A consumer brand wants a small robot vacuum cleaner, made under contract, for people in small flats. They have hard floors and want dust and hair kept down between proper cleanings, without a charger, an app or any setting up. The user switches it on, leaves it to find its own way among walls and chair legs, then empties it by hand. It should also carry a damp cloth that comes off for washing.

It works indoors on tile, laminate and sealed wood, and must pass under low furniture and clean along skirting boards. Hair caught in its moving parts must not make it dangerous.

The maker is a plastics moulder with hand-assembly lines. Its moulds may have two side slides at most. Its lines have presses, screwdrivers and soldering irons, but cannot shim or adjust gears.

| Need | Target or limit |
|---|---|
| Volume | 200,000 a year |
| Works cost, without cells | €4.50 at most |
| Body across / height over all | 180 / 45 mm at most |
| Mass with cells | 320 g at most |
| Supply | two AA cells (IEC LR6, 14.5 x 50.5 mm), 3 V, 2.1 W |
| Running time | 40 minutes |
| Speed on fresh cells | 0.15 m/s or more |
| Swept width | 170 mm or more |
| Dust room | 0.06 litre or more |
| Load of dirt and damp cloth | 30 g |
| Pick-up | dust, hair, fluff, grit to 1 mm |
| Steps between boards or tiles | 0.5 mm |
| Standards | EN 60335-2-2, EN 55014-1 |

# The design

**Turning away without a controller**

At 3 V, 2.1 W is 0.7 A, and driving, sweeping and suction must share it. Three cases size the drive: rolling freely, pushing against a wall, and jammed with hair.

Two driven wheels with a motor each, a bumper with switches and a controller would steer well. They also need a second gear train, two motor drivers and a programmed chip, and the €4.50 aim rules against that. I let one motor steer mechanically. Two 18 mm wheels share an axle in a turret that swivels endlessly under the nose. A shaft down the swivel axis drives the axle through two equal 16-tooth mitre gears, so its torque always tries to turn the turret too. On a free floor the tyres hold the turret straight. Against a wall one slips, and the turret swings round until the wheels find a way out.

The tyres run 12 mm either side of the swivel. A drag F needs 9F of shaft torque, in N mm, and the tyres must hold the same torque about the swivel, so one carries 7/8 of F. With the centre of mass near the middle, the turret carries 36.5/93.5 of 2.8 N, or 1.1 N. At a friction of 0.8 one tyre slips at 0.44 N, which is a drag of 0.5 N.

From there, 4.5 mN m swings the turret, while the other tyre rolls. If hair locks the axle in the turret, both tyres must slip: 2 x 0.44 N x 12 mm = 10.6 mN m of scrub. The thrust ring and the brushes bring that to about 12.5. A 130-size motor gives 0.6 mN m at 7,000 rpm. A 12:32 bevel step and two 11:37 spur steps make 30.2:1, which at 70% efficiency gives 12.7 mN m running and 46 stalled. With one spur step fewer I would have 3.8 mN m running and 13.8 stalled, so a turret with a locked axle would hold the motor almost at a standstill. The wheels turn at 232 rpm, or 0.22 m/s.

**Fitting under the furniture**

A motor standing on the swivel axis would save the bevel step. But the turret takes 18.6 mm, and the can with its rear bearing 27.3 mm: 45.9 mm before any cover. So the motor lies flat behind the turret, and the gearbox floor roofs the turret's well. Above come the belts, a ceiling at 34.9, the deck at 36.5 and a lid, with the trim ring and the lid's finger lip at 40.0 mm.

Putting the motor in the turret would need sliding contacts for its current. As laid out, no wire enters the turret.

The three reduction meshes pair acetal with PA6. Since the line cannot shim, every pressed gear stops on a shoulder or on the floor of a blind bore, and each mitre gear backs on to a face of the turret with 0.05 mm of float. The shaft and axle are headed steel, stepped so that each hub clears the knurls it passes. The knurl carries the torque, so the bores need only 0.02 mm of interference.

**Sweeping wider than the body**

Two brushes at x = ±53 mm reach 43.8 mm, so they sweep 194 mm and flick dirt inward. Their axes are 62.4 mm from the swivel, so the bristles end 18.6 mm from it, just outside the 18.3 mm radius of the well, and stay off the wheels. They leave an 18 mm strip in the middle, which the 48 mm wide nozzle covers.

Gears could drive the brushes, but a hair jam would then load the teeth. I use silicone belts from two pulleys on top of the gearbox, one on the main shaft and one on an equal gear that turns the other way. A 2:1 reduction gives 116 rpm. I estimate that a brush needs 0.8 mN m, and that its belt slips at 4.5.

**Air, dust and cells in one stack**

The fan gets its own motor. At 14,000 rpm a 25 mm wheel has a tip speed of 18 m/s and gives about 190 Pa with the inlet shut. On the drive motor's 7,000 rpm it would give a quarter of that. Its 26 mm plates just fit between the floor and the ceiling. The wheel blows out all round its rim into the housing, so no scroll takes up height, and the air leaves through one slot at the side and seven at the back. I expect 0.8 litre a second. Through the nozzle's 360 mm² that is 2.2 m/s.

The cells lie crosswise at the rear, and the bin steps up over them: 27.3 mm deep ahead, 12 mm behind. A flat bin above the cells would hold only about 0.05 litre at this height. At the 45 mm limit it would hold just about enough, but dirt would have to climb 15 mm further to its floor. The stepped bin holds about 0.075 litre with its filter in. Only about 0.012 litre of that lies below the rim of the 6.8 mm collar round the inlet, and loose dirt that piles higher could fall back. So a flap of coated nylon, glued to the collar's front, is creased to lie shut on the rim when the fan stops. The fan's 190 Pa acts only over the collar's mouth, 365 mm² of the flap's 550, so it can lift the flap under about 1.2 g of dirt on each square centimetre. A foam ring, squeezed by 0.8 mm, seals the bin to the fan.

The battery door starts 5 mm behind the nozzle, so the cloth goes ahead of it, between the brushes, on two strips of hook tape. It hangs 3 mm above the floor so that the bristles pass under it, and only a creased tail touches. At 0.15 N/mm, half a millimetre of error puts 0.08 N on the tail, and the tyres keep their load.

**Current and wires**

Starting both motors takes about 2.5 A, too much for a 1 A latching switch. The switch therefore works two MOSFETs back to back in the minus lead, which also block cells put in backwards. Each motor has a resettable fuse that holds 0.5 A and trips by 1.0 A, where a jammed motor draws 1.25 A, and a 100 nF capacitor against interference. The MOSFETs and fuses sit on the board and are not drawn. Keyed two-pin plugs join the cells, motors and lamp to the board. The fan's leads cross the drive motor and then run along the floor, away from the belts.

**Moulding and assembly**

At 200,000 a year the housing is moulded ABS, mostly with 1.6 mm walls, which helps the mass. Pieces draw straight wherever they can. Snap barbs are formed by tapered blades through windows or past an edge, and only the belt grooves need two slides.

The gearbox is built first. The shaft comes up through the turret and case, and the output gear is pressed on while the case is open. Then come the motor, cover, pulley gears, axle and turret cap. The drive, board, spindles, rear wheels, contacts and fan go into the base from above or below. Belts are stretched on last, and the shell closes with six screws from below. The user lifts off the lid and bin, pulls off the brushes, and opens the battery door by one M2 screw in a brass insert, since it is opened at every change of cells. A worn belt means six screws. The gearbox opens only after a pressed gear is drawn off, which I accept at this price.

**Check against the brief**

The model that follows doesn't yet have the floor feelers or narrower nozzle asked for below. Both hold up its release, the feelers for safety and the nozzle for the brief.

- Body: met, 160 mm across and 40.0 mm high.
- Mass: met by estimate, 285 g with cells.
- Supply: not shown. The motors' rated 0.7 A at 3 V is 2.1 W, all that is allowed, before the lamp's 5 mA. The current at working load must be measured, and motors that draw less chosen if it is over.
- Running time: to be tested. Forty minutes takes 0.47 Ah.
- Speed: met by calculation, 0.22 m/s on fresh cells.
- Swept width: met, 194 mm. The bristles reach 17 mm past each side, toward the skirting board; how well they clean along it is to be tested.
- Dust room: met in volume, about 0.075 litre. Above the 6.8 mm collar, only the flap keeps loose dirt from falling back down the inlet; whether it shuts with dirt round it, and the air it costs, are to be tested.
- Load of 30 g: to be tested for its effect on grip.
- Pick-up: missed for grit. I expect dust, hair, fluff and sand to about 0.3 mm, not 1 mm. Lifting 1 mm grit takes about 7 m/s, so the nozzle and collar must narrow to a quarter of their area, 90 mm². At 48 mm wide that is a slot of 1.9 mm, which fluff may block; a 4 mm slot would be only 23 mm wide, and may miss what the brushes throw beside the middle strip. The shape has to be worked out; whether the fan still draws the 0.63 litre a second which that speed then takes, and fluff still passes, is to be tested.
- Steps: met for clearance, since the lowest rigid edge, the nozzle's rear lip, is 0.9 mm up. Climbing is to be tested: from rest, both rear wheels against a 0.5 mm edge take 1.7 N x 0.31 = 0.53 N, more than the 0.5 N at which the turret swings away. But at 0.22 m/s the robot carries 0.5 x 0.285 kg x 0.22² = 6.9 mJ, and lifting its rear takes only 1.7 N x 0.5 mm = 0.85 mJ. To climb from rest too, it needs larger rear wheels or more of its weight on the turret.
- Escape from corners: to be tested, since it rests on tyre friction.
- Hair jams: to be tested. The belts should slip and the fuses trip. But below 2.4 V a jammed motor draws under 1.0 A, and its fuse may hold: either the motor stays cool enough even then, or the fuse must be a smaller one.
- Standards: to be tested.
- Cost: not costed. One drive motor and no controller serve it, but the feelers will add to it. Mouldings, bought parts and assembly must be priced against the €4.50 before release.
- Maker's limits: met, with two slides at most and no gear to adjust.

Some weak spots remain. The cloth wipes only lightly, and while it is on it keeps crumbs from the nozzle. A question for the buyer: may wiping be a separate run from sweeping? Suction needs the lid shut. Nothing senses a stair edge, and the switch is the only stop. Lest it fall on someone, floor feelers round the turret and behind the rear wheels must switch off the MOSFETs; their room beside the bristles has to be worked out, and the stopping distance tested. If hair jams the turret in its well and the axle too, 46 mN m puts 13.7 N on a mitre tooth. Over 1.8 mm of face that is about 55 MPa, close to what acetal bears, until the fuse trips. That jam must be tested.

design.py (build123d, millimetres) builds the pieces and their assembly, and ends with product, the parts list, where each made piece names the folder of its shop programs. Its other words: bodies: what moves as one, the first standing still; joins: how the copies of a body hold; joints: a tree, each at 0 in the pose drawn; holds_by: the pair that keeps a setting, or hand, or load; loose: taken away before the rest moves; stops: copies that meet at the end of a range; couples: gears, screws, belts and cables; rolls: how it runs on the floor; cables: drawn only; order: each copy with the way it comes from, and how far; show: about six seconds of the product at work; along: threaded on before the wire is fixed; beside: lies by the product; yearly: how many are made in a year; spec: the ratings, loads, sizes and flows of such a product; drives: what moves each axis; tools: tool points with their payload. Part 1 of 3:

FILE: design.py
"""Mini sweeping robot, 160 mm, for two AA cells: bump-and-go turret, two side brushes, fan and lift-out bin.

The front is -y. Housing pieces have their origin on the floor under the robot's centre, gearbox and
turret pieces on the floor under the swivel axis, so that heights are the same numbers everywhere.
"""
from math import acos, asin, atan2, cos, degrees, dist, hypot, pi, radians, sin, tan

from build123d import *


# Moulding
WALL, THIN = 1.6, 1.3
DRAFT, FINE = 1.0, 0.7
SHUT = 3.0  # the lean of each edge along which the mould's halves shut on each other
ROOT = 0.6  # the fillet where two thin walls meet
PILOT, CLEAR, BOSS, EAR, SCREW_L = 1.84, 2.6, 5.0, 6.6, 8  # for 2.3 mm self-tapping screws
CRUSH, CRUSH_D = 0.15, 0.8  # how far a crush rib is drawn into what it grips, and its diameter

BODY_R, SKIRT_Z, TOP_Z, DECK_Z = 80.0, 7.5, 38.0, 36.5
CEILING_Z = DECK_Z - WALL
RIM_R = 74.0
NOTCH = [(73.2, -4.4), (72.1, -14.1), (84.0, -10.3), (84.0, 0)]
PANEL_R, SEAM_Y = 70.0, -32.0
RING_D, RING_Z, DISC_D, DISC_T, DISC_Z = 34.4, 40.0, 29.0, 0.46, 39.4
BUTTON_AT, BUTTON_D, BUTTON_HOLE, BUTTON_Z, BUTTON_TRAVEL = (26.5, -40.0), 12.0, 12.9, (35.4, 38.5), 2.0
BUTTON_RING = (6.6, 0.6, 0.3)  # a groove in its dish: diameter, width and depth
LAMP_AT, LAMP_HOLE, LAMP_DIMPLE = (-22.0, -19.7), 2.6, (6.0, 0.3)
LID_SLOT, LID_SLOT_R, LID_SLOT_ANGLES = (9.0, 3.6), 69.0, (65.5, 114.5)
SLIT, SLIT_X = (8.5, 1.7), 36.3
CATCH_W, CATCH_Z, CATCH_LEAN = 7.5, 27.5, 3  # a wall under each slot, which leans in toward the lid's arm
CATCH_R = LID_SLOT_R + LID_SLOT[1] / 2 - (DECK_Z - CATCH_Z) * tan(radians(CATCH_LEAN))
SCOOP_Y, SCOOP_R, SCOOP_DEPTH = 58.4, 13.6, 4.0
SIDE_VENT_ANGLE, VENT_W = 167, 3.0
REAR_VENT_ANGLES = range(78, 103, 4)  # air outlet
SCREW_R, SCREW_ANGLES = 72.5, (-48.5, 2, 60.5, 119.5, 178, 228.5)
SCREW_SEAT_Z = 20.0  # the wells end below the lid's arms
POST_Z = SCREW_SEAT_Z + WALL

# Lid
LID_Y = SEAM_Y + 0.1
TAB_W, TAB_T, TAB_REACH, TAB_Z = SLIT[0] - 0.8, 1.3, 1.1, (35.15, TOP_Z - WALL - 0.15)
ARM_T, NOSE, NOSE_IN, NOSE_OUT = 1.35, 0.65, 28, 50  # the snap's engagement, and its two ramps in degrees from upright
NOSE_Z = CATCH_Z - NOSE / tan(radians(NOSE_OUT))
ARM_R, ARM_TIP_Z = PANEL_R + 0.05 - ARM_T, NOSE_Z - 3.4  # the arm's inner face and its tip
LIP_W, LIP_Y, LID_LIP_Z = 20.0, (61.0, 63.5), (38.5, RING_Z)  # the finger lip over the scoop

# Bin
FLANGE, MOUTH = (51.9, -12.4, 64.3), (40.0, -6.4, 52.5)  # half width, front edge, radius of the rear arch
BIN_WALL, BIN_LEAN, BIN_FLOOR_Z, BIN_ROUND, GRIP_Y = 1.4, 11.5, 9.2, 3.0, 63.2
STEP_Y, STEP_Z, STEP_LEAN, STEP_ROUND, STEP_BLEND = 32.0, 24.5, 4, 5.0, 1.2
SLOT_Y, SLOT, COLLAR_Z = 25.5, (50.2, 10.2), 16.0
FLAP, FLAP_T, FLAP_OPEN = (50.0, 11.0), 0.3, 60  # the inlet's flap: its width and reach, and the angle at which it is drawn open
DIMPLE_AT, DIMPLE_D, DIMPLE_DEPTH = (0, 7.5), 10.0, 0.8
FILTER_TOP_Z, FILTER_DEPTH, CLOTH_T = 35.0, 5.5, 0.5
FILTER_Y = MOUTH[1] + (DECK_Z - BIN_FLOOR_Z) * tan(radians(FINE)) + FILTER_DEPTH
FILTER_WINDOW, FILTER_PITCH, FILTER_Z = (10.5, 17.0), 12.0, 21.5
CLOTH, CLOTH_ROUND = (63.0, 21.0), 2.0
DOWEL_X, DOWEL_D, DOWEL_L = 22.0, 2.3, 2.2  # the frame's two hexagonal pegs, held by crush ribs

# Base, with the seats of turret, brushes, rear wheels and mop
BASE_Z, BASE_R, BASE_RIM_Z = 5.0, 78.15, 10.3
FLOOR_Z = BASE_Z + WALL
TURRET_AT, WELL_D = (0, -57.0), 36.6
BRUSH_X, BRUSH_Y, RECESS_D, RECESS_Z, TOWER_Z = 53.0, -24.0, 35.0, 8.8, 28.3
REAR_X, REAR_Y, REAR_D, REAR_W, POCKET = 51.0, 36.5, 22.0, 7.4, (12.0, 25.0)
REAR_Z = REAR_D / 2
REAR_PIN, PIN_SLOT, SEAT_X = (3, 24), 3.24, 7.9
FINGER_X, FINGER_W, BARB_Y, BARB_Z = 10.1, 2.6, 1.3, 10.15
NOZZLE_Z = (2.6, 0.9)  # the front lip lets crumbs in; the rear one keeps them under the mouth
CLIP_AT = (45.5, 9.0)  # holds the leads of the cells

# It hangs 3 above the floor, so that bristles and crumbs pass under it, and only its tail trails, outside the bristles' circles.
# The tail gives at 0.15 N/mm: half a millimetre of tolerance puts under 0.1 N on it, and the tyres keep their load
MOP_Y, MOP, MOP_BOW, MOP_ROUND, MOP_T = -5.0, (73.0, 47.0), 7.0, 1.5, 1.5
TAPE, TAPE_T, TAPE_PITCH = (57.0, 15.0), 0.5, 15.5  # the backing's thickness; its hooks sink into the cloth
TAPE_Y = MOP_Y - MOP[1] / 2 + TAPE[1] / 2 + 0.5  # the first strip holds the leading edge
MOP_Z = BASE_Z - TAPE_T - MOP_T
TAIL_L, TAIL_ANGLE, TAIL_R = 3.0, 30, 1.5  # the length that lies on the floor, and the two creases that lead down to it
TAIL_FOOT = MOP[1] / 2 - TAIL_L - (TAIL_R + MOP_T) * tan(radians(TAIL_ANGLE / 2))
TAIL_KNEE = TAIL_FOOT - MOP_Z / tan(radians(TAIL_ANGLE))

# Battery bay for two IEC LR6 (AA) cells, 14.5 x 50.5 at most
BAY_Y, BAY, BAY_Z, DOOR = 52.0, (55.8, 30.4), 21.45, (58.0, 33.0)
CELL_L, CELL_Y, CELL_Z = 50.3, 7.55, 14.0
DOOR_SCREW_X, DOOR_TAB_Z, DOOR_EAR, TONGUE = -33.2, 8.0, 7.4, (5.0, 10.0)
TONGUE_X, TONGUE_Z = DOOR[0] / 2 - 0.3, FLOOR_Z + 1.1
DOOR_SCREW, INSERT = (2.0, 5), (3.0, 4)  # M2 in a brass insert, as the door opens at every change of cells
CONTACT_T, CONTACT_X, CONTACT_W, CONTACT_Z, LIP_Z = 0.38, 27.3, 10.0, (8.2, 20.0), 9.5
PIP_D, PIP_H, TOOTH, TOOTH_Z = 2.4, 0.5, 0.45, (11.0, 13.0)  # a contact's boss, and the teeth that keep it in its slot
LUG_W, LUG_Y, LUG_Z, LUG_HOLE = 2.1, 1.0, 25.8, 0.9  # the terminals' solder lugs: one clears the bin, the other the lid's arm as it bends
LUG_HOLE_Z = LUG_Z - 1.1
DIE_PILOT, DIE_PILOT_Z = 1.5, 10.0  # a hole in each contact for the die's pilot, and its height in a terminal
SPRING_D, SPRING_WIRE, SPRING_FREE = 5.0, 0.5, 6.6
SPRING_L = 2 * CONTACT_X - PIP_H - CELL_L

# Gears: teeth and profile shift
MODULE, PRESSURE, BACKLASH, ADDENDUM = 0.5, radians(20), 0.1, 0.9
MOTOR_PINION, CROWN, PINION, WHEEL = (12, 0.3), (32, -0.3), (11, 0.3), (37, -0.3)
MITRE, TAKE_OFF = (16, 0), (26, 0)
STAGE = WHEEL[0] / PINION[0]
REDUCTION = CROWN[0] / MOTOR_PINION[0] * STAGE**2
CENTRES = MODULE * (PINION[0] + WHEEL[0]) / 2
# Main shaft and axle step down from their heads, so that each gear and wheel slides to its own knurl and stops on a shoulder
HEAD_D, MITRE_D, JOURNAL_D, SHAFT_D, TIP_D = 3.6, 2.6, 2.5, 2.0, 1.6
PRESS, PLAY = 0.02, 0.12  # the knurls carry the torque, so a bore is only 1% tight: about 20 MPa in an acetal hub
TIGHT, LOOSE = SHAFT_D - PRESS, SHAFT_D + PLAY


def polar(r, angle, about=(0, 0)):
    return about[0] + r * cos(radians(angle)), about[1] + r * sin(radians(angle))


def bearing(a, b):
    return degrees(atan2(b[1] - a[1], b[0] - a[0]))


def lean(height, angle=DRAFT):
    return height * tan(radians(angle))


def on_turret(at):
    return TURRET_AT[0] + at[0], TURRET_AT[1] + at[1]


# 130-size motor
MOTOR_D, MOTOR_FLATS, MOTOR_L, MOTOR_SHAFT = 20.1, 15.1, 25.0, 6.0
MOTOR_BOSS, MOTOR_BELL, MOTOR_LUG, MOTOR_ROUND = (6.15, 1.7), (10.0, 2.3), (4.5, 6.0), 0.6

# Gearbox, about the swivel axis
CASE_Z, CASE_FLOOR_Z, SPLIT_Z, ROOF_Z, COVER_Z = 18.6, 20.0, 24.9, 28.9, 30.0
CROWN_AT, MIDDLE_AT = polar(CENTRES, 40), polar(CENTRES, -20)
MOTOR_Y = CROWN_AT[1] + 13.7
CROWN_Z, MIDDLE_Z, OUTPUT_Z, FACE = (20.2, 25.5), (23.3, 28.3), 25.8, 2.0
CROWN_PIN_Z, MIDDLE_PIN_Z, GEAR_PIN_L = 19.1, 19.6, 10
CROWN_BOSS_D, CROWN_BOSS_Z = 3.7, 21.0  # the pin's boss reaches up into the crown wheel
CROWN_TEETH_Z, CROWN_HUB_D = 25.0, 4.1  # the first pinion's teeth end under the output gear, which sinks when the robot is lifted
SPIGOT_D, SPIGOT_H, SPIGOT_SLOT = 4.0, 0.8, (4.5, 4.06)  # on each screw boss, and the cover's slot for it
TRAIN_AT = tuple((c + m) / 3 for c, m in zip(CROWN_AT, MIDDLE_AT))  # amid the three gear axes
CASE_EARS = [(-24.0, 0), (25.0, 4.0), (-7.0, 24.0)]
COVER_EARS = [((-14.4, 3.0), (-10.0, 2.0)), ((2.5, -16.0), (4.5, -10.0)), ((23.4, 30.0), (19.5, 30.0))]  # screw, root
COVER_EAR_T, HOOD_L, BED_ROUND = 2.0, 12.5, 0.8

# Brush drive
BELT, BELT_Z, SMALL_PULLEY, LARGE_PULLEY = 1.2, 32.45, 7.0, 14.0
GROOVE_Z, RIM_T = (BELT_Z - BELT / 2 - 0.15, BELT_Z + BELT / 2 + 0.15), 0.8
TAKE_OFF_Z = (COVER_Z + 0.3, GROOVE_Z[1] + RIM_T)
BELT_SPAN = dist(TURRET_AT, (BRUSH_X, BRUSH_Y))
IDLER_R = MODULE * TAKE_OFF[0]
IDLER_AT = polar(IDLER_R, bearing(TURRET_AT, (-BRUSH_X, BRUSH_Y)) + degrees(acos(IDLER_R / 2 / BELT_SPAN)))  # one belt size serves both sides
IDLER_PIN_D, IDLER_PIN_Z = 1.45, (CASE_FLOOR_Z, 33.6)  # it stops on the case's floor, with its head 0.25 above the idler
SPINDLE_D, SPINDLE_Z, HEX_AF, HEX_Z = 4.6, CEILING_Z - 0.4, 3.4, (4.6, 8.2)
PULLEY_Z = TOWER_Z + 0.15

# Brushes
HUB_D, HUB_FLANGE_D, HUB_Z, HUB_LUG_W = 22.0, 28.0, (1.4, 8.0), 4.4
TUFTS, TUFT_D, TUFT_REACH = 3, 2.4, 43.8
TUFT_EXIT, TUFT_DROOP, TUFT_DEPTH = (12.2, 3.1), 22, 6.0  # radius and height of each hole's mouth, its rake and its depth
BRUSH_ANGLES = {1: -33, -1: 217}

# Turret
WHEEL_D, WHEEL_W, WHEEL_X, WHEEL_HUB_D = 18.0, 4.4, 12.0, 14.0
AXLE_Z, AXLE_L = WHEEL_D / 2, 28.4
TURRET_W, TURRET_L, CAP_Z, TURRET_TOP_Z, THRUST_D = 18.0, 29.5, 2.5, 16.8, 12.0
HOOK_Y, HOOK_W, HOOK_T, HOOK_BARB, CAP_WINDOW = 9.2, 4.6, 1.2, 0.5, (6.0, 2.3)
HOOK_Z, PEG_AT = TURRET_TOP_Z + 0.2, (5.8, -9.8)
MITRE_SEAT, MITRE_BACK, MITRE_HUB_D = 3.1, 6.45, 5.6  # from the cone's apex to the gear's two ends
THRUST_GAP = 0.05  # each mitre gear backs on to a face of the turret, which sets the mesh
NECK_D, NECK_Z = 4.6, 21.8  # the neck makes the turret's bore 6.3 long, so that the pull of the wheels cannot cock it
WHEEL_SEAT_X = TURRET_W / 2 + 0.2
SHAFT_Z = (11.4, 33.4)

# Fan, about the motor's face with z toward the bin
# The wheel runs between two plates and blows all round its rim into the housing, so no scroll narrows its way
FAN_AT = (-25.0, -17.7, 20.0)
FAN_PLATE_D, FAN_COVER_Z, FAN_WALL = 26.0, 7.2, 1.2
FAN_EARS = [polar(16.4, 160), polar(16.4, -20)]
FOOT_X, FOOT_Z, SLEEVE_L = 14.6, -5.0, 12.0
IMPELLER_D, IMPELLER_Z, BLADES, FAN_INLET_D = 25.0, 2.0, 9, 14.4
GASKET = (21.0, 15.0, 2.5)  # the bin squeezes it by 30%
LAMP_SEAT = (LAMP_AT[0], FAN_AT[1] - 2.2, FAN_AT[2] + MOTOR_FLATS / 2 + 1.5)

# Board
BOARD, BOARD_AT, BOARD_Z, BOARD_T = (24.5, 38.0), (33.75, -30.0), 14.0, 1.6
BOARD_ROUND, BOARD_HOLE = 1.5, 2.7
BOARD_SCREWS = [(37.0, -45.5), (26.5, -15.5)]
PH, XH = (2.0, 5.9, 4.5, 6.0, 8.0), (2.5, 7.4, 5.75, 7.0, 9.8)  # JST two-pole series: pitch, length, width, height, height with the plug
SOCKETS = {"cells": ((41.0, -16.0), XH), "drive": ((33.0, -16.0), PH), "fan": ((33.0, -22.5), PH), "lamp": ((33.0, -29.0), PH)}
SWITCH_PINS = [(x, y) for y in (2.7, -2.7) for x in (-2.5, 0, 2.5)]
SWITCH_W, SWITCH_STEM, SWITCH_Z = 8.5, 3.0, (10.7, 13.5)  # the square stem's shoulder and tip, above the board
BOARD_TOP_Z = BOARD_Z + BOARD_T

BRUSHES = [(s * BRUSH_X, BRUSH_Y) for s in (1, -1)]
REAR_WHEELS = [(s * REAR_X, REAR_Y) for s in (1, -1)]
SHELL_SCREWS = [polar(SCREW_R, a) for a in SCREW_ANGLES]
FAN_SCREWS = [(FAN_AT[0] + s * FOOT_X, FAN_AT[1] + FOOT_Z) for s in (1, -1)]
CUT = Mode.SUBTRACT


# ---------------------------------------------------------------- sketches and features

def disc(d, *places):
    with BuildSketch() as s:
        with Locations(*(places or [(0, 0)])):
            Circle(d / 2)
    return s.sketch


def pad(w, h, *places, r=0):
    with BuildSketch() as s:
        with Locations(*(places or [(0, 0)])):
            RectangleRounded(w, h, r) if r else Rectangle(w, h)
    return s.sketch


def oblong(length, width, at=(0, 0)):
    with BuildSketch() as s:
        with Locations(at):
            SlotOverall(length, width)
    return s.sketch


def link(a, b, width):
    """A bar with round ends about a and b."""
    with BuildSketch() as s:
        SlotCenterPoint(((a[0] + b[0]) / 2, (a[1] + b[1]) / 2), b, width)
    return s.sketch


def figure(*corners):
    """A polygon; a third number rounds that corner."""
    with BuildSketch() as s:
        Polygon(*[c[:2] for c in corners], align=None)
        for c in corners:
            if len(c) > 2:
                fillet(s.vertices().sort_by_distance((*c[:2], 0))[0], c[2])
    return s.sketch


def blended(*sketches, radius=ROOT + 0.1):
    """The sketches as one, with its inside corners rounded."""
    with BuildSketch() as s:
        add(sketches)
        offset(amount=radius)
        offset(amount=-radius)
    return s.sketch


def hexagon(across_flats):
    with BuildSketch() as s:
        RegularPolygon(across_flats / 2, 6, major_radius=False)
    return s.sketch


def radial(r, *angles, about=(0, 0)):
    """Places at a radius, each with its x pointing outward."""
    return [Pos(*polar(r, a, about)) * Rot(Z=a) for a in angles]


def prism(sketch, z0, z1, draft=DRAFT):
    """The sketch drawn from z0 to z1, narrowing toward z1 by the draft."""
    with BuildPart() as p:
        extrude(sketch, amount=abs(z1 - z0), dir=(0, 0, 1), taper=draft)
        if z1 < z0:
            mirror(about=Plane.XY, mode=Mode.REPLACE)
    return Pos(Z=z0) * p.part


def draw(sketch, z0, z1, draft=DRAFT, mode=Mode.ADD):
    add(prism(sketch, z0, z1, draft), mode=mode)


def pocket(sketch, z0, z1, draft=DRAFT, radius=ROOT):
    """Cuts a drafted pocket whose floor at z1 is filleted into its walls."""
    with BuildPart(mode=Mode.PRIVATE) as room:
        draw(sketch, z0, z1, draft)
        fillet(level(room, z1).edges(), radius)
    add(room.part, mode=CUT)


def level(builder, z):
    """The flat faces at a height."""
    return builder.faces().filter_by(Plane.XY).filter_by_position(Axis.Z, z - 0.001, z + 0.001)


def roots(builder, z):
    """The edges round all that stands on the flat faces at a height."""
    return [edge for face in level(builder, z) for wire in face.inner_wires() for edge in wire.edges()]


def spun(*profile):
    """A profile of (r, z) revolved about z."""
    with BuildPart() as p:
        revolve(Plane.XZ * figure(*profile), Axis.Z)
    return p.part


def bore(d, z0, z1, *places, lead=0.25):
    """Cuts straight holes from z0 to z1, with a lead-in at z0."""
    mouth = z0 + (lead if z1 > z0 else -lead)
    with Locations(*(places or [(0, 0)])):
        add(spun((0, z0), (d / 2 + lead, z0), *([(d / 2, mouth)] if lead else []), (d / 2, z1), (0, z1)), mode=CUT)


def pilots(z0, z1, *places):
    """Cuts drafted holes for self-tapping screws, which enter at z0."""
    mouth, r = z0 + (0.3 if z1 > z0 else -0.3), PILOT / 2
    with Locations(*places):
        add(spun((0, z0), (r + 0.3, z0), (r, mouth), (r - lean(abs(z1 - mouth), FINE), z1), (0, z1)), mode=CUT)


def screw_posts(places, z0, z1, depth):
    draw(disc(BOSS + 2 * lean(abs(z1 - z0), FINE), *places), z0, z1, FINE)
    pilots(z1, z1 + (depth if z0 > z1 else -depth), *places)


def gripping(section, flat, *angles):
    """A socket's section with crush ribs that reach into flats at that distance from its middle."""
    with BuildSketch() as s:
        add(section)
        add(disc(CRUSH_D, *[polar(flat - CRUSH + CRUSH_D / 2, a) for a in angles]), mode=CUT)
    return s.sketch


def notches(grow=0):
    with BuildSketch() as s:
        add(figure(*NOTCH))
        if grow:
            offset(amount=grow)
        mirror(about=Plane.YZ)
    return s.sketch


def arch(half, front, radius, grow=0):
    """The bin's plan: a straight front, straight sides and an arched back."""
    with BuildSketch() as s:
        Circle(radius + grow)
        with Locations((0, front - grow)):
            Rectangle(2 * (half + grow), 2 * radius, align=(Align.CENTER, Align.MIN), mode=Mode.INTERSECT)
        fillet(s.vertices(), BIN_ROUND + grow)
    return s.sketch


def segment(radius, y, side):
    """The part of a circle that lies on one side of a line across it."""
    with BuildSketch() as s:
        Circle(radius)
        with Locations((0, y + side * radius)):
            Rectangle(3 * radius, 2 * radius, mode=Mode.INTERSECT)
    return s.sketch


def motor_section(grow=0):
    with BuildSketch() as s:
        Circle(MOTOR_D / 2 + grow)
        Rectangle(2 * MOTOR_D, MOTOR_FLATS + 2 * grow, mode=Mode.INTERSECT)
    return s.sketch


# ---------------------------------------------------------------- gear teeth

def flank(teeth, shift, over=0):
    """Radius and half angle of an involute tooth at its root, at the involute's start, middle and end."""
    pitch = MODULE * teeth / 2
    base, root, tip = pitch * cos(PRESSURE), pitch + MODULE * (shift - 1.25), pitch + MODULE * (ADDENDUM + shift) + over
    start = max(base, root + 0.1)

    def half(r):
        angle = acos(min(1, base / r))
        return degrees((pi / 2 + 2 * shift * tan(PRESSURE) - BACKLASH / 2 / MODULE) / teeth + tan(PRESSURE) - PRESSURE - tan(angle) + angle)

    return [(r, half(r)) for r in (root, start, (start + tip) / 2, tip)]


def flanks(rising, falling):
    """The outline between two flanks, each given by four points from the root up."""
    with BuildSketch() as s:
        with BuildLine():
            for side in (rising, falling):
                Line(*side[:2])
                ThreePointArc(*side[1:])
            Line(rising[0], falling[0])
            Line(rising[-1], falling[-1])
        make_face()
    return s.sketch


def spur(teeth, shift):
    (root, foot), *curve = flank(teeth, shift)
    tooth = flanks(*[[polar(r, side * a) for r, a in ((root - 0.1, foot), *curve)] for side in (-1, 1)])
    with BuildSketch() as s:
        Circle(root)
        with PolarLocations(0, teeth):
            add(tooth)
    return s.sketch


def bevel(gear, mate, toe, seat, back):
    """A straight bevel gear under its apex, teeth up. toe: the small end's share of the cone; seat, back: depths of its two faces."""
    (teeth, shift), cone = gear, atan2(gear[0], mate[0])
    reach, virtual = MODULE * hypot(teeth, mate[0]) / 2, teeth / cos(cone)

    def heel(height, share=1):
        return share * (reach * sin(cone) + height * cos(cone)), share * (height * sin(cone) - reach * cos(cone))

    tip, dish = MODULE * (ADDENDUM + shift), MODULE * (shift - 1.6)
    gap = flanks(*[[polar(r, side * (180 / virtual - a), (-MODULE * virtual / 2, 0)) for r, a in flank(virtual, shift, 0.11)] for side in (1, -1)])
    with BuildPart() as cutter:
        back_cone = Plane((heel(0)[0], 0, heel(0)[1]), x_dir=(cos(cone), 0, sin(cone)), z_dir=(sin(cone), 0, -cos(cone)))
        loft([scale(back_cone * gap, share, about=(0, 0, 0), mode=Mode.PRIVATE) for share in (0.5, 1.4)], ruled=True)
    with BuildPart() as p:
        add(spun((0, -back), (heel(tip)[0], -back), heel(tip), heel(tip, toe), (heel(dish, toe)[0], -seat), (0, -seat)))
        with PolarLocations(0, teeth, 180 / teeth):
            add(cutter.part, mode=CUT)
    return p.part


def meshing(angle, toward, teeth, mate):
    """The angle at which a mate that lies toward that bearing meshes with a gear standing at angle."""
    return toward + 180 + 180 / mate - (angle - toward) * teeth / mate


# ---------------------------------------------------------------- shell, lid, trim and button

def vents():
    """The side opening and the air outlet: slots that are open at the skirt's foot."""
    with BuildPart() as p:
        for angles, height in (([SIDE_VENT_ANGLE], 6.5), (REAR_VENT_ANGLES, 12.0)):
            foot, top = VENT_W / 2 + lean(height, SHUT) / 2, VENT_W / 2 - lean(height, SHUT) / 2
            slot = figure((-foot, SKIRT_Z), (foot, SKIRT_Z), (top, SKIRT_Z + height, 1.1), (-top, SKIRT_Z + height, 1.1))
            for place in radial(BODY_R - 3, *angles):
                extrude(place * (Plane.YZ * slot), amount=4.5)
    return p.part


def scoop(grow):
    """The finger scoop behind the bin's flange: a piece of a sphere."""
    radius = (SCOOP_R**2 + SCOOP_DEPTH**2) / (2 * SCOOP_DEPTH)
    with BuildPart() as p:
        with Locations((0, SCOOP_Y, DECK_Z - SCOOP_DEPTH + radius)):
            Sphere(radius + grow, rotation=(0, 90, 0))
        draw(pad(40, 24, (0, MOUTH[2] + 19 - grow)), DECK_Z - grow / 2, DECK_Z - 8, 3, Mode.INTERSECT)
    return p.part


def shell_room():
    inside = BODY_R - WALL
    with BuildPart() as p:
        add(spun((0, SKIRT_Z), (inside, SKIRT_Z), (inside - lean(TOP_Z - WALL - SKIRT_Z), TOP_Z - WALL, 0.6),
                 (RIM_R + 1.9, TOP_Z - WALL), (RIM_R + 1.8, CEILING_Z), (0, CEILING_Z)))
        draw(notches(WALL), TOP_Z, SKIRT_Z - 1, FINE, CUT)
        fillet(level(p, CEILING_Z).edges().filter_by(lambda edge: edge.length < RIM_R), WALL / 2)  # the roots of the notches' walls
        draw(segment(PANEL_R - WALL, SEAM_Y - WALL, -1), CEILING_Z, TOP_Z - WALL, 3)
        draw(disc(RING_D - 2 * WALL, (0, SEAM_Y)), CEILING_Z, DISC_Z - WALL, 3)
        draw(pad(SLIT[0] + 0.4, 3, *[(s * SLIT_X, SEAM_Y - 1.2) for s in (1, -1)]), CEILING_Z, TOP_Z - WALL, 3)  # room for the lid's tabs
        draw(arch(*FLANGE, 0.3 + WALL), CEILING_Z, CEILING_Z - 1.5, 3, CUT)
        add(scoop(WALL), mode=CUT)
    return p.part


def lid_slots():
    """The two slots, down to the foot of their catches."""
    return prism(pad(*LID_SLOT[::-1], *radial(LID_SLOT_R, *LID_SLOT_ANGLES)), DECK_Z, CATCH_Z, CATCH_LEAN)


def make_shell():
    with BuildPart() as p:
        add(spun((0, SKIRT_Z), (BODY_R, SKIRT_Z), (BODY_R - lean(TOP_Z - SKIRT_Z), TOP_Z, 1.2),
                 (RIM_R, TOP_Z, 0.5), (RIM_R - 0.1, DECK_Z), (0, DECK_Z)))
        draw(notches(), TOP_Z, SKIRT_Z - 1, FINE, CUT)
        # Front panel, and the ring round the trim disc
        draw(segment(PANEL_R, SEAM_Y, -1), DECK_Z, TOP_Z, 3)
        fillet(p.faces().filter_by(Plane.XY).group_by(Axis.Z)[-1].sort_by(SortBy.AREA)[-1].edges(), 0.4)
        with Locations((0, SEAM_Y)):
            add(spun((0, DECK_Z), (RING_D / 2, DECK_Z), (RING_D / 2 - 0.1, RING_Z, 1.2), (DISC_D / 2 + 0.2, RING_Z), (DISC_D / 2 + 0.15, DISC_Z), (0, DISC_Z)))
        add(shell_room(), mode=CUT)
        # Seat and opening for the bin
        draw(arch(*FLANGE, 0.35), DECK_Z, CEILING_Z, 3, CUT)
        draw(arch(*MOUTH, BIN_WALL + 0.3), CEILING_Z, CEILING_Z - 2, 0, CUT)
        draw(arch(*MOUTH, BIN_WALL + 0.3 + ROOT), CEILING_Z, CEILING_Z - ROOT, 45, CUT)  # clears the fillet under the bin's flange
        add(scoop(0), mode=CUT)
        # Screw posts, each filleted into the ceiling and tied to the skirt
        tip, root, blend = BOSS / 2, BOSS / 2 + lean(CEILING_Z - POST_Z, FINE), WALL / 4
        with Locations(*SHELL_SCREWS):
            add(spun((0, POST_Z), (tip, POST_Z), (root, CEILING_Z, blend), (root + ROOT, CEILING_Z), (0, DECK_Z - 0.5)))
        draw(pad(4.4, 1.1, *radial(SCREW_R + 4.1, *SCREW_ANGLES)), TOP_Z - WALL, POST_Z + 2, FINE)
        pilots(POST_Z, CEILING_Z - 0.4, *SHELL_SCREWS)
        # Slots and catches for the lid, and the lamp's hole
        draw(pad(2.2, CATCH_W + 0.4, *radial(CATCH_R + 0.7, *LID_SLOT_ANGLES)), CEILING_Z, CATCH_Z, FINE)
        add(lid_slots(), mode=CUT)
        draw(pad(*SLIT, *[(s * SLIT_X, SEAM_Y + SLIT[1] / 2) for s in (1, -1)]), DECK_Z, CEILING_Z, DRAFT, CUT)
        with Locations(LAMP_AT):
            add(spun((0, DECK_Z), (LAMP_DIMPLE[0] / 2, DECK_Z), (LAMP_HOLE / 2, DECK_Z - LAMP_DIMPLE[1]), (LAMP_HOLE / 2, CEILING_Z), (0, CEILING_Z)), mode=CUT)
        # The collar keeps the button upright
        draw(disc(BUTTON_HOLE + 2.5, BUTTON_AT), TOP_Z - WALL, CEILING_Z - 0.3)
        bore(BUTTON_HOLE, TOP_Z, CEILING_Z - 0.3, BUTTON_AT)
        add(vents(), mode=CUT)
    return p.part


def finger_notch():
    """The room under the lid's lip, open toward the back."""
    return prism(pad(LIP_W, 20, (0, LIP_Y[0] + 10), r=3), DECK_Z, LID_LIP_Z[0], 3)


def arm_rooms():
    """The lid's two arms narrow toward their tips within these."""
    return prism(pad(2 * LID_SLOT[1], CATCH_W, *radial(PANEL_R, *LID_SLOT_ANGLES)), TOP_Z, ARM_TIP_Z, SHUT)


def make_lid():
    """Held at 25 degrees, its two tabs hook under the front panel; it is then swung down, and two arms snap in with about 7 N.
    A finger in the scoop lifts it by its lip with about 7 N."""
    root, tip, neck = ARM_R, CATCH_R + NOSE, CATCH_R - 0.15
    arm = figure((root, DECK_Z), (root + 0.25, ARM_TIP_Z), (tip - lean(NOSE_Z - 0.4 - ARM_TIP_Z, NOSE_IN), ARM_TIP_Z), (tip, NOSE_Z - 0.4), (tip, NOSE_Z),
                 (neck, NOSE_Z + (tip - neck) / tan(radians(NOSE_OUT))), (root + ARM_T, TOP_Z - 0.5), (root, TOP_Z - 0.5))
    (low, high), toe = TAB_Z, LID_Y - TAB_REACH
    tab = figure((LID_Y + TAB_T, DECK_Z), (LID_Y, DECK_Z), (LID_Y, high), (toe + 0.4, high), (toe, high - 0.1), (toe, low + 0.5), (toe + 0.5, low),
                 (LID_Y + 0.15, low), (LID_Y + TAB_T, high + 0.05))
    with BuildPart() as p:
        with BuildSketch() as plan:
            add(segment(PANEL_R, LID_Y, 1))
            add(disc(RING_D + 0.7, (0, SEAM_Y)), mode=CUT)
        extrude(Pos(Z=DECK_Z) * plan.sketch, amount=TOP_Z - DECK_Z)
        fillet(p.edges().group_by(Axis.Z)[-1], 0.4)
        depth = LIP_Y[1] - LIP_Y[0] + WALL
        draw(pad(LIP_W + 2 * WALL, depth, (0, LIP_Y[1] - depth / 2), r=1.5), TOP_Z, LID_LIP_Z[1], 3)
        fillet(p.edges().group_by(Axis.Z)[-1], 0.5)
        add(finger_notch(), mode=CUT)
        bore(LAMP_HOLE, TOP_Z, DECK_Z, LAMP_AT)  # the lamp shows through it
        with BuildPart():
            for angle in LID_SLOT_ANGLES:
                extrude(Rot(Z=angle) * (Plane.XZ * arm), amount=CATCH_W, both=True)
            add(arm_rooms(), mode=Mode.INTERSECT)
        for s in (1, -1):
            extrude(Plane.YZ.offset(s * SLIT_X) * tab, amount=TAB_W / 2, both=True)
    return p.part


def make_trim_disc():
    with BuildPart() as p:
        extrude(disc(DISC_D), amount=DISC_T)
    return p.part


def make_button():
    r, (skirt, top) = BUTTON_D / 2, BUTTON_Z
    shoulder, tip = (BOARD_TOP_Z + z for z in SWITCH_Z)
    depth, under = 0.9, top - 2.1
    dish = ((r - 1.2) ** 2 + depth**2) / (2 * depth)
    with BuildSketch() as section:
        add(figure((0, shoulder), (2.85, shoulder), (3.0, under), (r - 1.25, under), (r - 1.2, skirt), (r, skirt), (r - 0.06, top, 0.4), (0, top)))
        add(disc(2 * dish, (0, top - depth + dish)), mode=CUT)
        ring, half, floor = BUTTON_RING[0] / 2, BUTTON_RING[1] / 2, top - depth / 2 - BUTTON_RING[2]
        add(figure((ring - half, floor), (ring + half, floor), (ring + half + 0.1, top), (ring - half - 0.1, top)), mode=CUT)
    with BuildPart() as p:
        revolve(Plane.XZ * section.sketch, Axis.Z)
        draw(gripping(pad(SWITCH_STEM + 0.1, SWITCH_STEM + 0.1), SWITCH_STEM / 2, 0, 90, 180, 270), shoulder, tip, 0, CUT)
        draw(disc(2.6), tip, under, FINE, CUT)
    return p.part


# ---------------------------------------------------------------- bin and filter

def bin_room(grow):
    """The room in the bin; grown by a wall, its outside."""
    (half, front, radius), floor = MOUTH, BIN_FLOOR_Z - grow
    depth = DECK_Z - floor
    inset, step = lean(depth, BIN_LEAN), STEP_Y + grow
    with BuildPart() as p:
        add(spun((0, floor), (radius + grow - inset, floor), (radius + grow, DECK_Z), (0, DECK_Z)))
        across = figure((inset - half - grow, floor), (half + grow - inset, floor), (half + grow, DECK_Z), (-half - grow, DECK_Z))
        extrude(Plane.XZ * across, amount=BODY_R, both=True, mode=Mode.INTERSECT)
        ahead = figure((front - grow + lean(depth, FINE), floor), (front - grow, DECK_Z), (-BODY_R, DECK_Z), (-BODY_R, floor))
        extrude(Plane.YZ * ahead, amount=BODY_R, both=True, mode=CUT)
        fillet([e for e in p.edges() if e.bounding_box().size.Z > depth - 1], BIN_ROUND + grow)
        # The step over the battery bay
        over = figure((step, floor), (BODY_R, floor), (BODY_R, STEP_Z - grow), (step + lean(STEP_Z - BIN_FLOOR_Z, STEP_LEAN), STEP_Z - grow, STEP_ROUND - grow))
        extrude(Plane.YZ * over, amount=BODY_R, both=True, mode=CUT)
    return p.part


def bin_inside():
    """The room in the bin, with the step and the floor blended into the walls."""
    with BuildPart() as p:
        add(bin_room(0))
        step = p.faces().filter_by(Plane.XY).sort_by(Axis.Z)[1]
        fillet(step.edges().filter_by(GeomType.CIRCLE).sort_by(SortBy.LENGTH)[-1], STEP_BLEND)
        fillet(level(p, BIN_FLOOR_Z).edges(), BIN_WALL / 2)
    return p.part


def bin_outlet(length=4.0):
    with BuildPart() as p:
        extrude(Plane((FAN_AT[0], MOUTH[1] + 1, FAN_AT[2]), z_dir=(0, -1, 0)) * disc(GASKET[1]), amount=length)
    return p.part


def make_bin():
    with BuildPart() as p:
        add(bin_room(BIN_WALL))
        fillet(level(p, BIN_FLOOR_Z - BIN_WALL).edges(), 1.5 * BIN_WALL)  # it also leads the bin past the fan's foam ring
        draw(arch(*FLANGE), CEILING_Z, DECK_Z - 0.5, 3)
        fillet(roots(p, CEILING_Z), BIN_WALL / 2)
        draw(arch(FLANGE[0] - 1.5, FLANGE[1] + 1.5, FLANGE[2] - 0.4), DECK_Z - 0.5, DECK_Z, 25)
        draw(pad(3 * SCOOP_R, 6, (0, GRIP_Y + 3)), DECK_Z, CEILING_Z, 3, CUT)  # a flat for the finger
        # Two ribs keep the filter frame upright; the suction draws it on to the front wall
        with BuildPart(mode=Mode.PRIVATE) as room:
            add(bin_inside())
            draw(pad(10, 1.3, *[(s * (CLOTH[0] / 2 + 5.6), FILTER_Y + 0.85) for s in (1, -1)]), BIN_FLOOR_Z, STEP_Z, FINE, CUT)
        add(room.part, mode=CUT)
        fillet(p.faces().sort_by(Axis.Z)[-1].inner_wires()[0].edges(), 0.5)
        # The collar keeps the dust below its rim from falling back out; above that, its flap does
        draw(oblong(SLOT[0] + 0.2, SLOT[1] + 0.2, (0, SLOT_Y)), BIN_FLOOR_Z, COLLAR_Z, FINE)
        fillet(roots(p, BIN_FLOOR_Z), 0.5)
        draw(oblong(SLOT[0] - 2.3, SLOT[1] - 2.3, (0, SLOT_Y)), COLLAR_Z, BIN_FLOOR_Z - BIN_WALL, FINE, CUT)
        draw(disc(DIMPLE_D + 2 * BIN_WALL, DIMPLE_AT), BIN_FLOOR_Z - BIN_WALL, BIN_FLOOR_Z - BIN_WALL - DIMPLE_DEPTH, 10)
        draw(disc(DIMPLE_D, DIMPLE_AT), BIN_FLOOR_Z, BIN_FLOOR_Z - DIMPLE_DEPTH, 10, CUT)
        with Locations(*[(s * DOWEL_X, FILTER_Y - THIN) for s in (1, -1)]):
            draw(disc(DOWEL_D + 3.2), BIN_FLOOR_Z - BIN_WALL, BIN_FLOOR_Z - DOWEL_L, 5)
            draw(gripping(hexagon(DOWEL_D + 0.14), DOWEL_D / 2, 30, 150, 270), BIN_FLOOR_Z, BIN_FLOOR_Z - DOWEL_L, 0, CUT)
        add(bin_outlet(), mode=CUT)  # to the fan
    return p.part


def make_inlet_flap():
    """Coated nylon, glued to the collar's front and creased to lie shut on its rim; drawn as the air holds it open."""
    foot, fold = BIN_FLOOR_Z + 1, (SLOT_Y - SLOT[1] / 2 - 0.1 + lean(COLLAR_Z - BIN_FLOOR_Z, FINE), COLLAR_Z)
    front, tip = fold[0] - lean(COLLAR_Z - foot, FINE), polar(FLAP[1], FLAP_OPEN, fold)
    knee = (fold[0] - FLAP_T, COLLAR_Z + FLAP_T * tan(radians(45 - FLAP_OPEN / 2)))
    side = figure((front, foot), fold, tip, polar(FLAP_T, FLAP_OPEN + 90, tip), knee, (front - FLAP_T, foot))
    with BuildPart() as p:
        extrude(Plane.YZ * side, amount=FLAP[0] / 2, both=True)
    return p.part


def filter_outline(inset, foot, top):
    def half(z):
        return MOUTH[0] - lean(DECK_Z - z, BIN_LEAN) - inset
    return figure((-half(foot), foot, 1.2), (half(foot), foot, 1.2), (half(top), top, 0.7), (-half(top), top, 0.7))


def make_filter_frame():
    """It stands across the bin's front, z toward the dust; its rim lies on the wall all round the outlet."""
    with BuildPart() as p:
        draw(filter_outline(0.15, BIN_FLOOR_Z, FILTER_TOP_Z), -THIN, 0, 0)
        draw(filter_outline(BIN_ROUND, BIN_FLOOR_Z, FILTER_TOP_Z - 0.4), -THIN, -FILTER_DEPTH)
        with BuildPart(mode=Mode.PRIVATE) as ledge:
            width = 2 * (MOUTH[0] - lean(DECK_Z - FILTER_TOP_Z + WALL, BIN_LEAN) - 0.25)
            draw(pad(width, WALL, (0, FILTER_TOP_Z - WALL / 2)), -THIN, -FILTER_DEPTH)
            fillet(ledge.edges().group_by(Axis.Z)[0].filter_by(Axis.Y), BIN_ROUND)
        add(ledge.part)
        with Locations(*[Pos(s * DOWEL_X, BIN_FLOOR_Z, -THIN) * Rot(X=90) for s in (1, -1)]):
            draw(hexagon(DOWEL_D), -0.5, DOWEL_L - 0.6, 0)
            draw(hexagon(DOWEL_D), DOWEL_L - 0.6, DOWEL_L, 28)
        # A chamfer along its foot clears the fillet of the bin's floor
        foot = figure((BIN_FLOOR_Z, -FILTER_DEPTH), (BIN_FLOOR_Z + ROOT, -FILTER_DEPTH), (BIN_FLOOR_Z, ROOT - FILTER_DEPTH))
        extrude(Plane.YZ * foot, amount=MOUTH[0], both=True, mode=CUT)
        pocket(filter_outline(BIN_ROUND + THIN, BIN_FLOOR_Z + THIN, FILTER_TOP_Z - THIN), -FILTER_DEPTH, -THIN)
        draw(pad(*FILTER_WINDOW, *[(k * FILTER_PITCH, FILTER_Z) for k in range(-2, 3)], r=1), -THIN, 0, DRAFT, CUT)
    return p.part


def make_filter_cloth():
    with BuildPart() as p:
        extrude(pad(*CLOTH, r=CLOTH_ROUND), amount=CLOTH_T)
    return p.part


# ---------------------------------------------------------------- base

def rounded_top(sketch, z0, z1, radius, along, draft=DRAFT):
    """A drafted block whose two top edges along an axis are rounded."""
    with BuildPart() as p:
        draw(sketch, z0, z1, draft)
        fillet(p.edges().group_by(Axis.Z)[-1].filter_by(along), radius)
    return p.part


def wheel_hood(grow):
    """The pocket of a rear wheel; grown by a wall, its outside."""
    top, (width, length) = REAR_D + 1 + grow, POCKET
    with BuildPart() as p:
        add(rounded_top(pad(width + 2 * grow, length + 2 * grow), BASE_Z, top, 9 + grow, Axis.X))
        fillet([e for e in p.edges() if e.center().Z > BASE_Z + 1 and e.bounding_box().size.X < 1], 1.8 + grow)
    return p.part


def finger_rooms(top):
    """The fingers of a rear pin narrow upward within these."""
    return prism(pad(FINGER_W, 2 * PIN_SLOT, (FINGER_X, 0), (-FINGER_X, 0)), FLOOR_Z, top, SHUT)


def pin_seat(top):
    """The block that carries a rear pin on both sides of its wheel."""
    return prism(pad(2 * SEAT_X, PIN_SLOT + 3), FLOOR_Z, top, SHUT)


def pin_lugs():
    """At each end of a rear pin: two free fingers whose barbs it snaps past, and a stop."""
    wall, top = PIN_SLOT / 2, REAR_Z + 0.3
    finger = figure((wall, FLOOR_Z), (wall + 1.05, FLOOR_Z), (wall + 0.98, top), (wall + 0.02, top), (wall - 0.02, BARB_Z + 0.45), (BARB_Y, BARB_Z), (wall - 0.04, BARB_Z - 1.3))
    with BuildPart() as p:
        extrude(Plane.YZ * finger, amount=REAR_PIN[1] / 2, both=True)
        add(finger_rooms(top), mode=Mode.INTERSECT)
        mirror(about=Plane.XZ)
        draw(pad(1.2, PIN_SLOT, *[(end * (REAR_PIN[1] / 2 + 0.95), 0) for end in (1, -1)]), FLOOR_Z, REAR_Z + 1, FINE)
    return p.part


def bay_room():
    """The room for the cells, with lips at both ends behind which the contacts slide in."""
    with BuildPart() as p:
        add(rounded_top(pad(*BAY), FLOOR_Z, BAY_Z, 2.0, Axis.X, FINE))
        with BuildPart(mode=Mode.PRIVATE) as lips:
            for x, ys in ((1, (-1, 0, 1)), (-1, (-1, 1))):
                draw(pad(3, 7.2, *[(x * (CONTACT_X + 0.45), y * 2 * CELL_Y) for y in ys]), BAY_Z, LIP_Z, FINE)
            for x, y, width in ((1, CELL_Y, CONTACT_W), (1, -CELL_Y, CONTACT_W), (-1, 0, CONTACT_W + 2 * CELL_Y)):
                draw(pad(2.0, width + 0.5, (x * (CONTACT_X + 0.8), y)), LIP_Z, CONTACT_Z[1], FINE, CUT)
        add(lips.part, mode=CUT)
        draw(pad(2 * CONTACT_X, THIN), BAY_Z, BAY_Z - 3.5, 3, CUT)
    return p.part


def tongue_window(reach):
    return prism(pad(reach, TONGUE[1] + 0.6, (BAY[0] / 2 - 1 + reach / 2, BAY_Y)), FLOOR_Z, DOOR_TAB_Z, 0)


def door_outline(grow):
    with BuildSketch() as s:
        add(pad(DOOR[0] + 2 * grow, DOOR[1] + 2 * grow, r=1 + grow))
        add(pad(2 * DOOR_EAR + 2 * grow, DOOR_EAR + 2 * grow, (DOOR_SCREW_X + DOOR_EAR / 2, 0), r=1.5 + grow))
    return s.sketch

def make_base():
    inside = BASE_R - 1.4
    case_posts = [on_turret(e) for e in CASE_EARS]
    with BuildPart() as p:
        # Tray with the two notches
        add(spun((0, BASE_Z), (BASE_R - 0.1, BASE_Z, 1.0), (BASE_R, BASE_RIM_Z), (inside, BASE_RIM_Z), (inside - 0.07, FLOOR_Z, 0.5), (0, FLOOR_Z)))
        with BuildPart(mode=Mode.PRIVATE) as rim:
            draw(notches(WALL + 1.5), FLOOR_Z, BASE_RIM_Z)
            draw(disc(2 * inside + 1), FLOOR_Z, BASE_RIM_Z, 0, Mode.INTERSECT)
        add(rim.part)
        # Turret well, brush recesses and screw wells, each tied to the rim
        draw(disc(WELL_D + 3, TURRET_AT), BASE_Z - 1, CASE_Z)
        draw(disc(RECESS_D + 3, *BRUSHES), FLOOR_Z, BASE_RIM_Z)
        draw(pad(3.0, 5.6, *radial(inside - 1, *SCREW_ANGLES)), FLOOR_Z, BASE_RIM_Z)
        draw(disc(9.0, *SHELL_SCREWS), FLOOR_Z, BASE_RIM_Z)
        draw(disc(8.2, *SHELL_SCREWS), BASE_RIM_Z, POST_Z + 1)
        draw(pad(3.4, 17, *radial(inside - 1.2, *[bearing((0, 0), c) for c in (TURRET_AT, *BRUSHES)])), FLOOR_Z, BASE_RIM_Z)
        draw(notches(WALL + 0.1), BASE_Z, BASE_RIM_Z, DRAFT, CUT)
        draw(disc(WELL_D, TURRET_AT), BASE_Z - 1, CASE_Z, DRAFT, CUT)
        draw(disc(RECESS_D, *BRUSHES), BASE_Z, RECESS_Z, DRAFT, CUT)
        draw(disc(5.7, *SHELL_SCREWS), BASE_Z, SCREW_SEAT_Z, DRAFT, CUT)
        bore(BOSS + 0.3, POST_Z + 1, POST_Z, *SHELL_SCREWS, lead=0.2)
        bore(CLEAR, SCREW_SEAT_Z, POST_Z, *SHELL_SCREWS, lead=0)
        # Brush towers with their gussets
        draw(disc(SPINDLE_D + 3, *BRUSHES), BASE_RIM_Z, TOWER_Z, FINE)
        for centre, out in zip(BRUSHES, (0, 180)):
            draw(pad(4.5, 1.2, *radial(4.5, out, out + 120, out - 120, about=centre)), BASE_RIM_Z, BASE_RIM_Z + 7)
        draw(disc(SPINDLE_D + 0.18, *BRUSHES), TOWER_Z, RECESS_Z, FINE, CUT)
        # Rear wheel pockets, with the pins' seats and lugs
        with Locations(*REAR_WHEELS):
            add(wheel_hood(1.4))
            add(pin_seat(REAR_Z + 2.8))
            add(wheel_hood(0), mode=CUT)
            draw(pad(REAR_PIN[1] + 0.7, PIN_SLOT), BASE_Z, FLOOR_Z, 0, CUT)
            draw(pad(2 * SEAT_X + 1, PIN_SLOT), FLOOR_Z, REAR_Z + REAR_PIN[0] / 2, FINE, CUT)
            add(pin_lugs())
        # Battery bay, with the door's seat and screw
        with Locations((0, BAY_Y)):
            draw(door_outline(1.6), FLOOR_Z, DOOR_TAB_Z, 0)
            add(rounded_top(pad(BAY[0] + 2.6, BAY[1] + 2.6), FLOOR_Z, BAY_Z + THIN, 2 + THIN, Axis.X, FINE))
            draw(disc(10.4, (DOOR_SCREW_X, 0)), FLOOR_Z, DOOR_TAB_Z + 1.4, 0)
            draw(disc(2 * INSERT[0] + 0.3, (DOOR_SCREW_X, 0)), DOOR_TAB_Z, DOOR_TAB_Z + INSERT[1] + 1 + THIN, FINE)
            draw(door_outline(0.3), BASE_Z, FLOOR_Z, 0, CUT)
            draw(disc(8.0, (DOOR_SCREW_X, 0)), FLOOR_Z, DOOR_TAB_Z, 0, CUT)
            bore(INSERT[0], DOOR_TAB_Z, DOOR_TAB_Z + INSERT[1] + 1, (DOOR_SCREW_X, 0))
            add(bay_room(), mode=CUT)
            draw(pad(1.2, LUG_W + 0.4, *[(CONTACT_X - 0.15, LUG_Y + s * CELL_Y) for s in (1, -1)]), BAY_Z + THIN, BAY_Z, 0, CUT)
        add(tongue_window(5), mode=CUT)
        # Two ribs back the bin against the fan's foam ring
        foot, bay, top = STEP_Y + BIN_WALL + 0.02, BAY_Y - BAY[1] / 2 - 0.5, STEP_Z - STEP_ROUND - 1
        rib = figure((foot, FLOOR_Z), (bay, FLOOR_Z), (bay, top), (foot + lean(top - 1 - FLOOR_Z, STEP_LEAN), top - 1))
        with BuildPart():
            extrude(Plane.YZ * rib, amount=SLOT[0], both=True)
            draw(pad(1.4, 2 * BAY[1], *[(s * SLOT[0] / 2, STEP_Y) for s in (1, -1)]), FLOOR_Z, top, FINE, Mode.INTERSECT)
        draw(oblong(SLOT[0] + 0.15, SLOT[1] + 0.15, (0, SLOT_Y)), BASE_Z, FLOOR_Z, 0, CUT)
        # Posts for gearbox, board and fan, the fan motor's back rest, and the wire clip
        for post in case_posts[:2]:
            draw(pad(3.6, 1.1, *radial(WELL_D / 2 + 2.6, bearing(TURRET_AT, post), about=TURRET_AT)), FLOOR_Z, CASE_Z - 3, FINE)
        screw_posts(case_posts, FLOOR_Z, CASE_Z, 10)
        screw_posts(BOARD_SCREWS, FLOOR_Z, BOARD_Z, 7.2)
        draw(pad(7, 1.3, BUTTON_AT), FLOOR_Z, BOARD_Z, FINE)  # backs the board under the switch
        screw_posts(FAN_SCREWS[:1], FLOOR_Z, FAN_AT[2] - THIN, 10)
        screw_posts(FAN_SCREWS[1:], BASE_RIM_Z, FAN_AT[2] - THIN, 7.6)
        rest_y = FAN_AT[1] - MOTOR_L - 0.95
        draw(pad(10, 1.5, (FAN_AT[0], rest_y)), FLOOR_Z, FAN_AT[2] - MOTOR_BELL[0] / 2 - 0.25, FINE)
        draw(pad(1.2, 4, (FAN_AT[0], rest_y - 2)), FLOOR_Z, FAN_AT[2] - 7, FINE)
        draw(pad(1.2, 4, *[(CLIP_AT[0] + s * 1.75, CLIP_AT[1]) for s in (1, -1)]), FLOOR_Z, FLOOR_Z + 8, FINE)
    return p.part


def under_mouth():
    """What lies under the nozzle's slanted mouth."""
    half, (front, rear) = SLOT[1] / 2, NOZZLE_Z
    with BuildPart() as p:
        extrude(Plane.YZ * figure((-half, 0), (half, 0), (half, rear), (-half, front)), amount=SLOT[0], both=True)
    return p.part


def make_nozzle():
    with BuildPart() as p:
        draw(oblong(SLOT[0] + 2.4, SLOT[1] + 2.4), FLOOR_Z, BIN_FLOOR_Z - BIN_WALL, 0)
        draw(oblong(*SLOT), FLOOR_Z, NOZZLE_Z[1])
        draw(oblong(SLOT[0] - 2.4, SLOT[1] - 2.4), BIN_FLOOR_Z - BIN_WALL, NOZZLE_Z[1], DRAFT, CUT)
        add(under_mouth(), mode=CUT)
    return p.part


def make_battery_door():
    with BuildPart() as p:
        draw(door_outline(0), FLOOR_Z, BASE_Z, 2)
        draw(disc(7.3, (DOOR_SCREW_X, 0)), FLOOR_Z, DOOR_TAB_Z, 3)
        draw(disc(5.1, (DOOR_SCREW_X, 0)), BASE_Z, FLOOR_Z, 2, CUT)
        bore(DOOR_SCREW[0] + 0.2, FLOOR_Z, DOOR_TAB_Z, (DOOR_SCREW_X, 0), lead=0)
        draw(pad(*TONGUE, (TONGUE_X, 0), r=0.6), FLOOR_Z, TONGUE_Z, 5)
    return p.part


def mop_outline():
    """A straight front and a bowed back."""
    half, front, back = MOP[0] / 2, -MOP[1] / 2, MOP[1] / 2
    radius = half**2 / (2 * MOP_BOW)
    return figure((-half, front, MOP_ROUND), (half, front, MOP_ROUND), (half, back - MOP_BOW), (0, back + 0.87 * MOP_BOW, radius), (-half, back - MOP_BOW))


def mop_underside():
    """The pad's lower face in side view, from front to back."""
    back = MOP[1] / 2 + 1
    return [(-back, MOP_Z), (TAIL_KNEE, MOP_Z, TAIL_R), (TAIL_FOOT, 0, TAIL_R + MOP_T), (back, 0)]


def make_mop_pad():
    back, shift = MOP[1] / 2 + 1, lean(MOP_T, TAIL_ANGLE / 2)
    side = figure(*mop_underside(), (back, MOP_T), (TAIL_FOOT + shift, MOP_T, TAIL_R), (TAIL_KNEE + shift, MOP_Z + MOP_T, TAIL_R + MOP_T), (-back, MOP_Z + MOP_T))
    with BuildPart() as p:
        extrude(Plane.YZ * side, amount=MOP[0], both=True)
        extrude(mop_outline(), amount=BASE_Z, mode=Mode.INTERSECT)
    return p.part


def make_hook_tape():
    with BuildPart() as p:
        extrude(pad(*TAPE, r=MOP_ROUND), amount=TAPE_T)
    return p.part


def contact_foot(half):
    """A contact's outline from the tooth on its left edge round its foot to the tooth on its right."""
    right = [(half, CONTACT_Z[0], 1), (half, TOOTH_Z[0] - 0.3), (half + TOOTH, TOOTH_Z[0]), (half, TOOTH_Z[1])]
    return [(-c[0], *c[1:]) for c in right[::-1]] + right


def terminal_outline():
    half, high, left, right = CONTACT_W / 2, CONTACT_Z[1], LUG_Y - LUG_W / 2, LUG_Y + LUG_W / 2
    return [*contact_foot(half), (half, high, 0.6), (right, high, 0.4), (right, LUG_Z, 1), (left, LUG_Z, 1), (left, high, 0.4), (-half, high, 1)]


def link_outline():
    half = CONTACT_W / 2 + CELL_Y
    return [*contact_foot(half), (half, CONTACT_Z[1], 1), (-half, CONTACT_Z[1], 1)]


def pips(*places):
    """Embosses toward the cell: they reach the shortest plus pole past the slot's lips, or centre a spring."""
    with Locations(*places):
        for z, mode in ((0, Mode.ADD), (CONTACT_T, CUT)):
            add(spun((0, z), (PIP_D / 2 + PIP_H, z), (PIP_D / 2, z - PIP_H), (0, z - PIP_H)), mode=mode)


def make_terminal():
    with BuildPart() as p:
        extrude(figure(*terminal_outline()), amount=CONTACT_T)
        pips((0, CELL_Z))
        bore(LUG_HOLE, 0, CONTACT_T, (LUG_Y, LUG_HOLE_Z), lead=0)
        bore(DIE_PILOT, 0, CONTACT_T, (0, DIE_PILOT_Z), lead=0)
    return p.part


def make_link_plate():
    with BuildPart() as p:
        extrude(figure(*link_outline()), amount=CONTACT_T)
        pips((CELL_Y, CELL_Z), (-CELL_Y, CELL_Z))
        bore(DIE_PILOT, 0, CONTACT_T, (0, CELL_Z), lead=0)
    return p.part


def make_contact_spring():
    with BuildPart() as p:
        extrude(disc(SPRING_D), amount=SPRING_L)
        bore(SPRING_D - 2 * SPRING_WIRE, 0, SPRING_L, lead=0)
    return p.part


def make_rear_wheel():
    r, half, hub, web = REAR_D / 2, REAR_W / 2, POCKET[0] / 2 - 0.5, 0.8
    side = [(3.0, hub), (3.1, web), (r - 2.6, web), (r - 2.5, half, 0.3), (r - 0.25, half - 0.5, 1.6)]
    with BuildPart() as p:
        add(spun((0, hub), *side, (r, 0, 8), *[(c[0], -c[1], *c[2:]) for c in side[::-1]], (0, -hub)))
        bore(REAR_PIN[0] + 0.2, hub, -hub)
    return p.part


# ---------------------------------------------------------------- gearbox

def chamber(grow):
    """The room round the gears."""
    with BuildSketch() as s:
        add(disc(MODULE * WHEEL[0] + 1.8 + 2 * grow, (0, 0), MIDDLE_AT))
        add(disc(MODULE * CROWN[0] + 2.2 + 2 * grow, CROWN_AT))  # with room for the gate scar on its rim
        length = MOTOR_Y - THIN - CROWN_AT[1] + grow / 2
        add(pad(8.6 + 2 * grow, length, (CROWN_AT[0], CROWN_AT[1] + length / 2)))
    return s.sketch


def motor_bed(grow, rounded=True):
    """The plan of the seat for a 130 can, 20.1 x 15.1 x 25."""
    return pad(MOTOR_D + 0.3 + 2 * grow, MOTOR_L + 0.34 + 2 * grow, (CROWN_AT[0], MOTOR_Y + MOTOR_L / 2), r=BED_ROUND + grow if rounded else 0)


def motor_bosses():
    with BuildPart() as p:
        for y, d in ((MOTOR_Y - 2.5, MOTOR_BOSS[0]), (MOTOR_Y + MOTOR_L - 0.5, MOTOR_BELL[0])):
            extrude(Plane((CROWN_AT[0], y, SPLIT_Z), z_dir=(0, 1, 0)) * disc(d + 0.12), amount=3)
    return p.part


def hood(grow):
    """The room over the motor, whose open end leans; grown by a wall, its outside."""
    end = Plane((0, MOTOR_Y + HOOD_L, SPLIT_Z), z_dir=(0, 1, lean(1, SHUT)))
    with BuildPart() as p:
        add(rounded_top(motor_bed(grow, rounded=False), SPLIT_Z, SPLIT_Z + MOTOR_FLATS / 2 + max(grow, 0.05), 3.5 + grow, Axis.Y, FINE))
        split(bisect_by=end, keep=Keep.BOTTOM)
    return p.part


def neck_socket():
    """The room for the turret's neck, and the main shaft's bearing above it."""
    wide, narrow, roof = NECK_D / 2 + 0.1, (JOURNAL_D + PLAY) / 2, NECK_Z + 0.2
    return spun((0, CASE_Z), (wide + 0.35, CASE_Z), (wide + lean(roof - CASE_Z, FINE), CASE_Z + 0.3), (wide, roof),
                (narrow + 0.2, roof), (narrow, roof + 0.2), (narrow, OUTPUT_Z), (0, OUTPUT_Z))
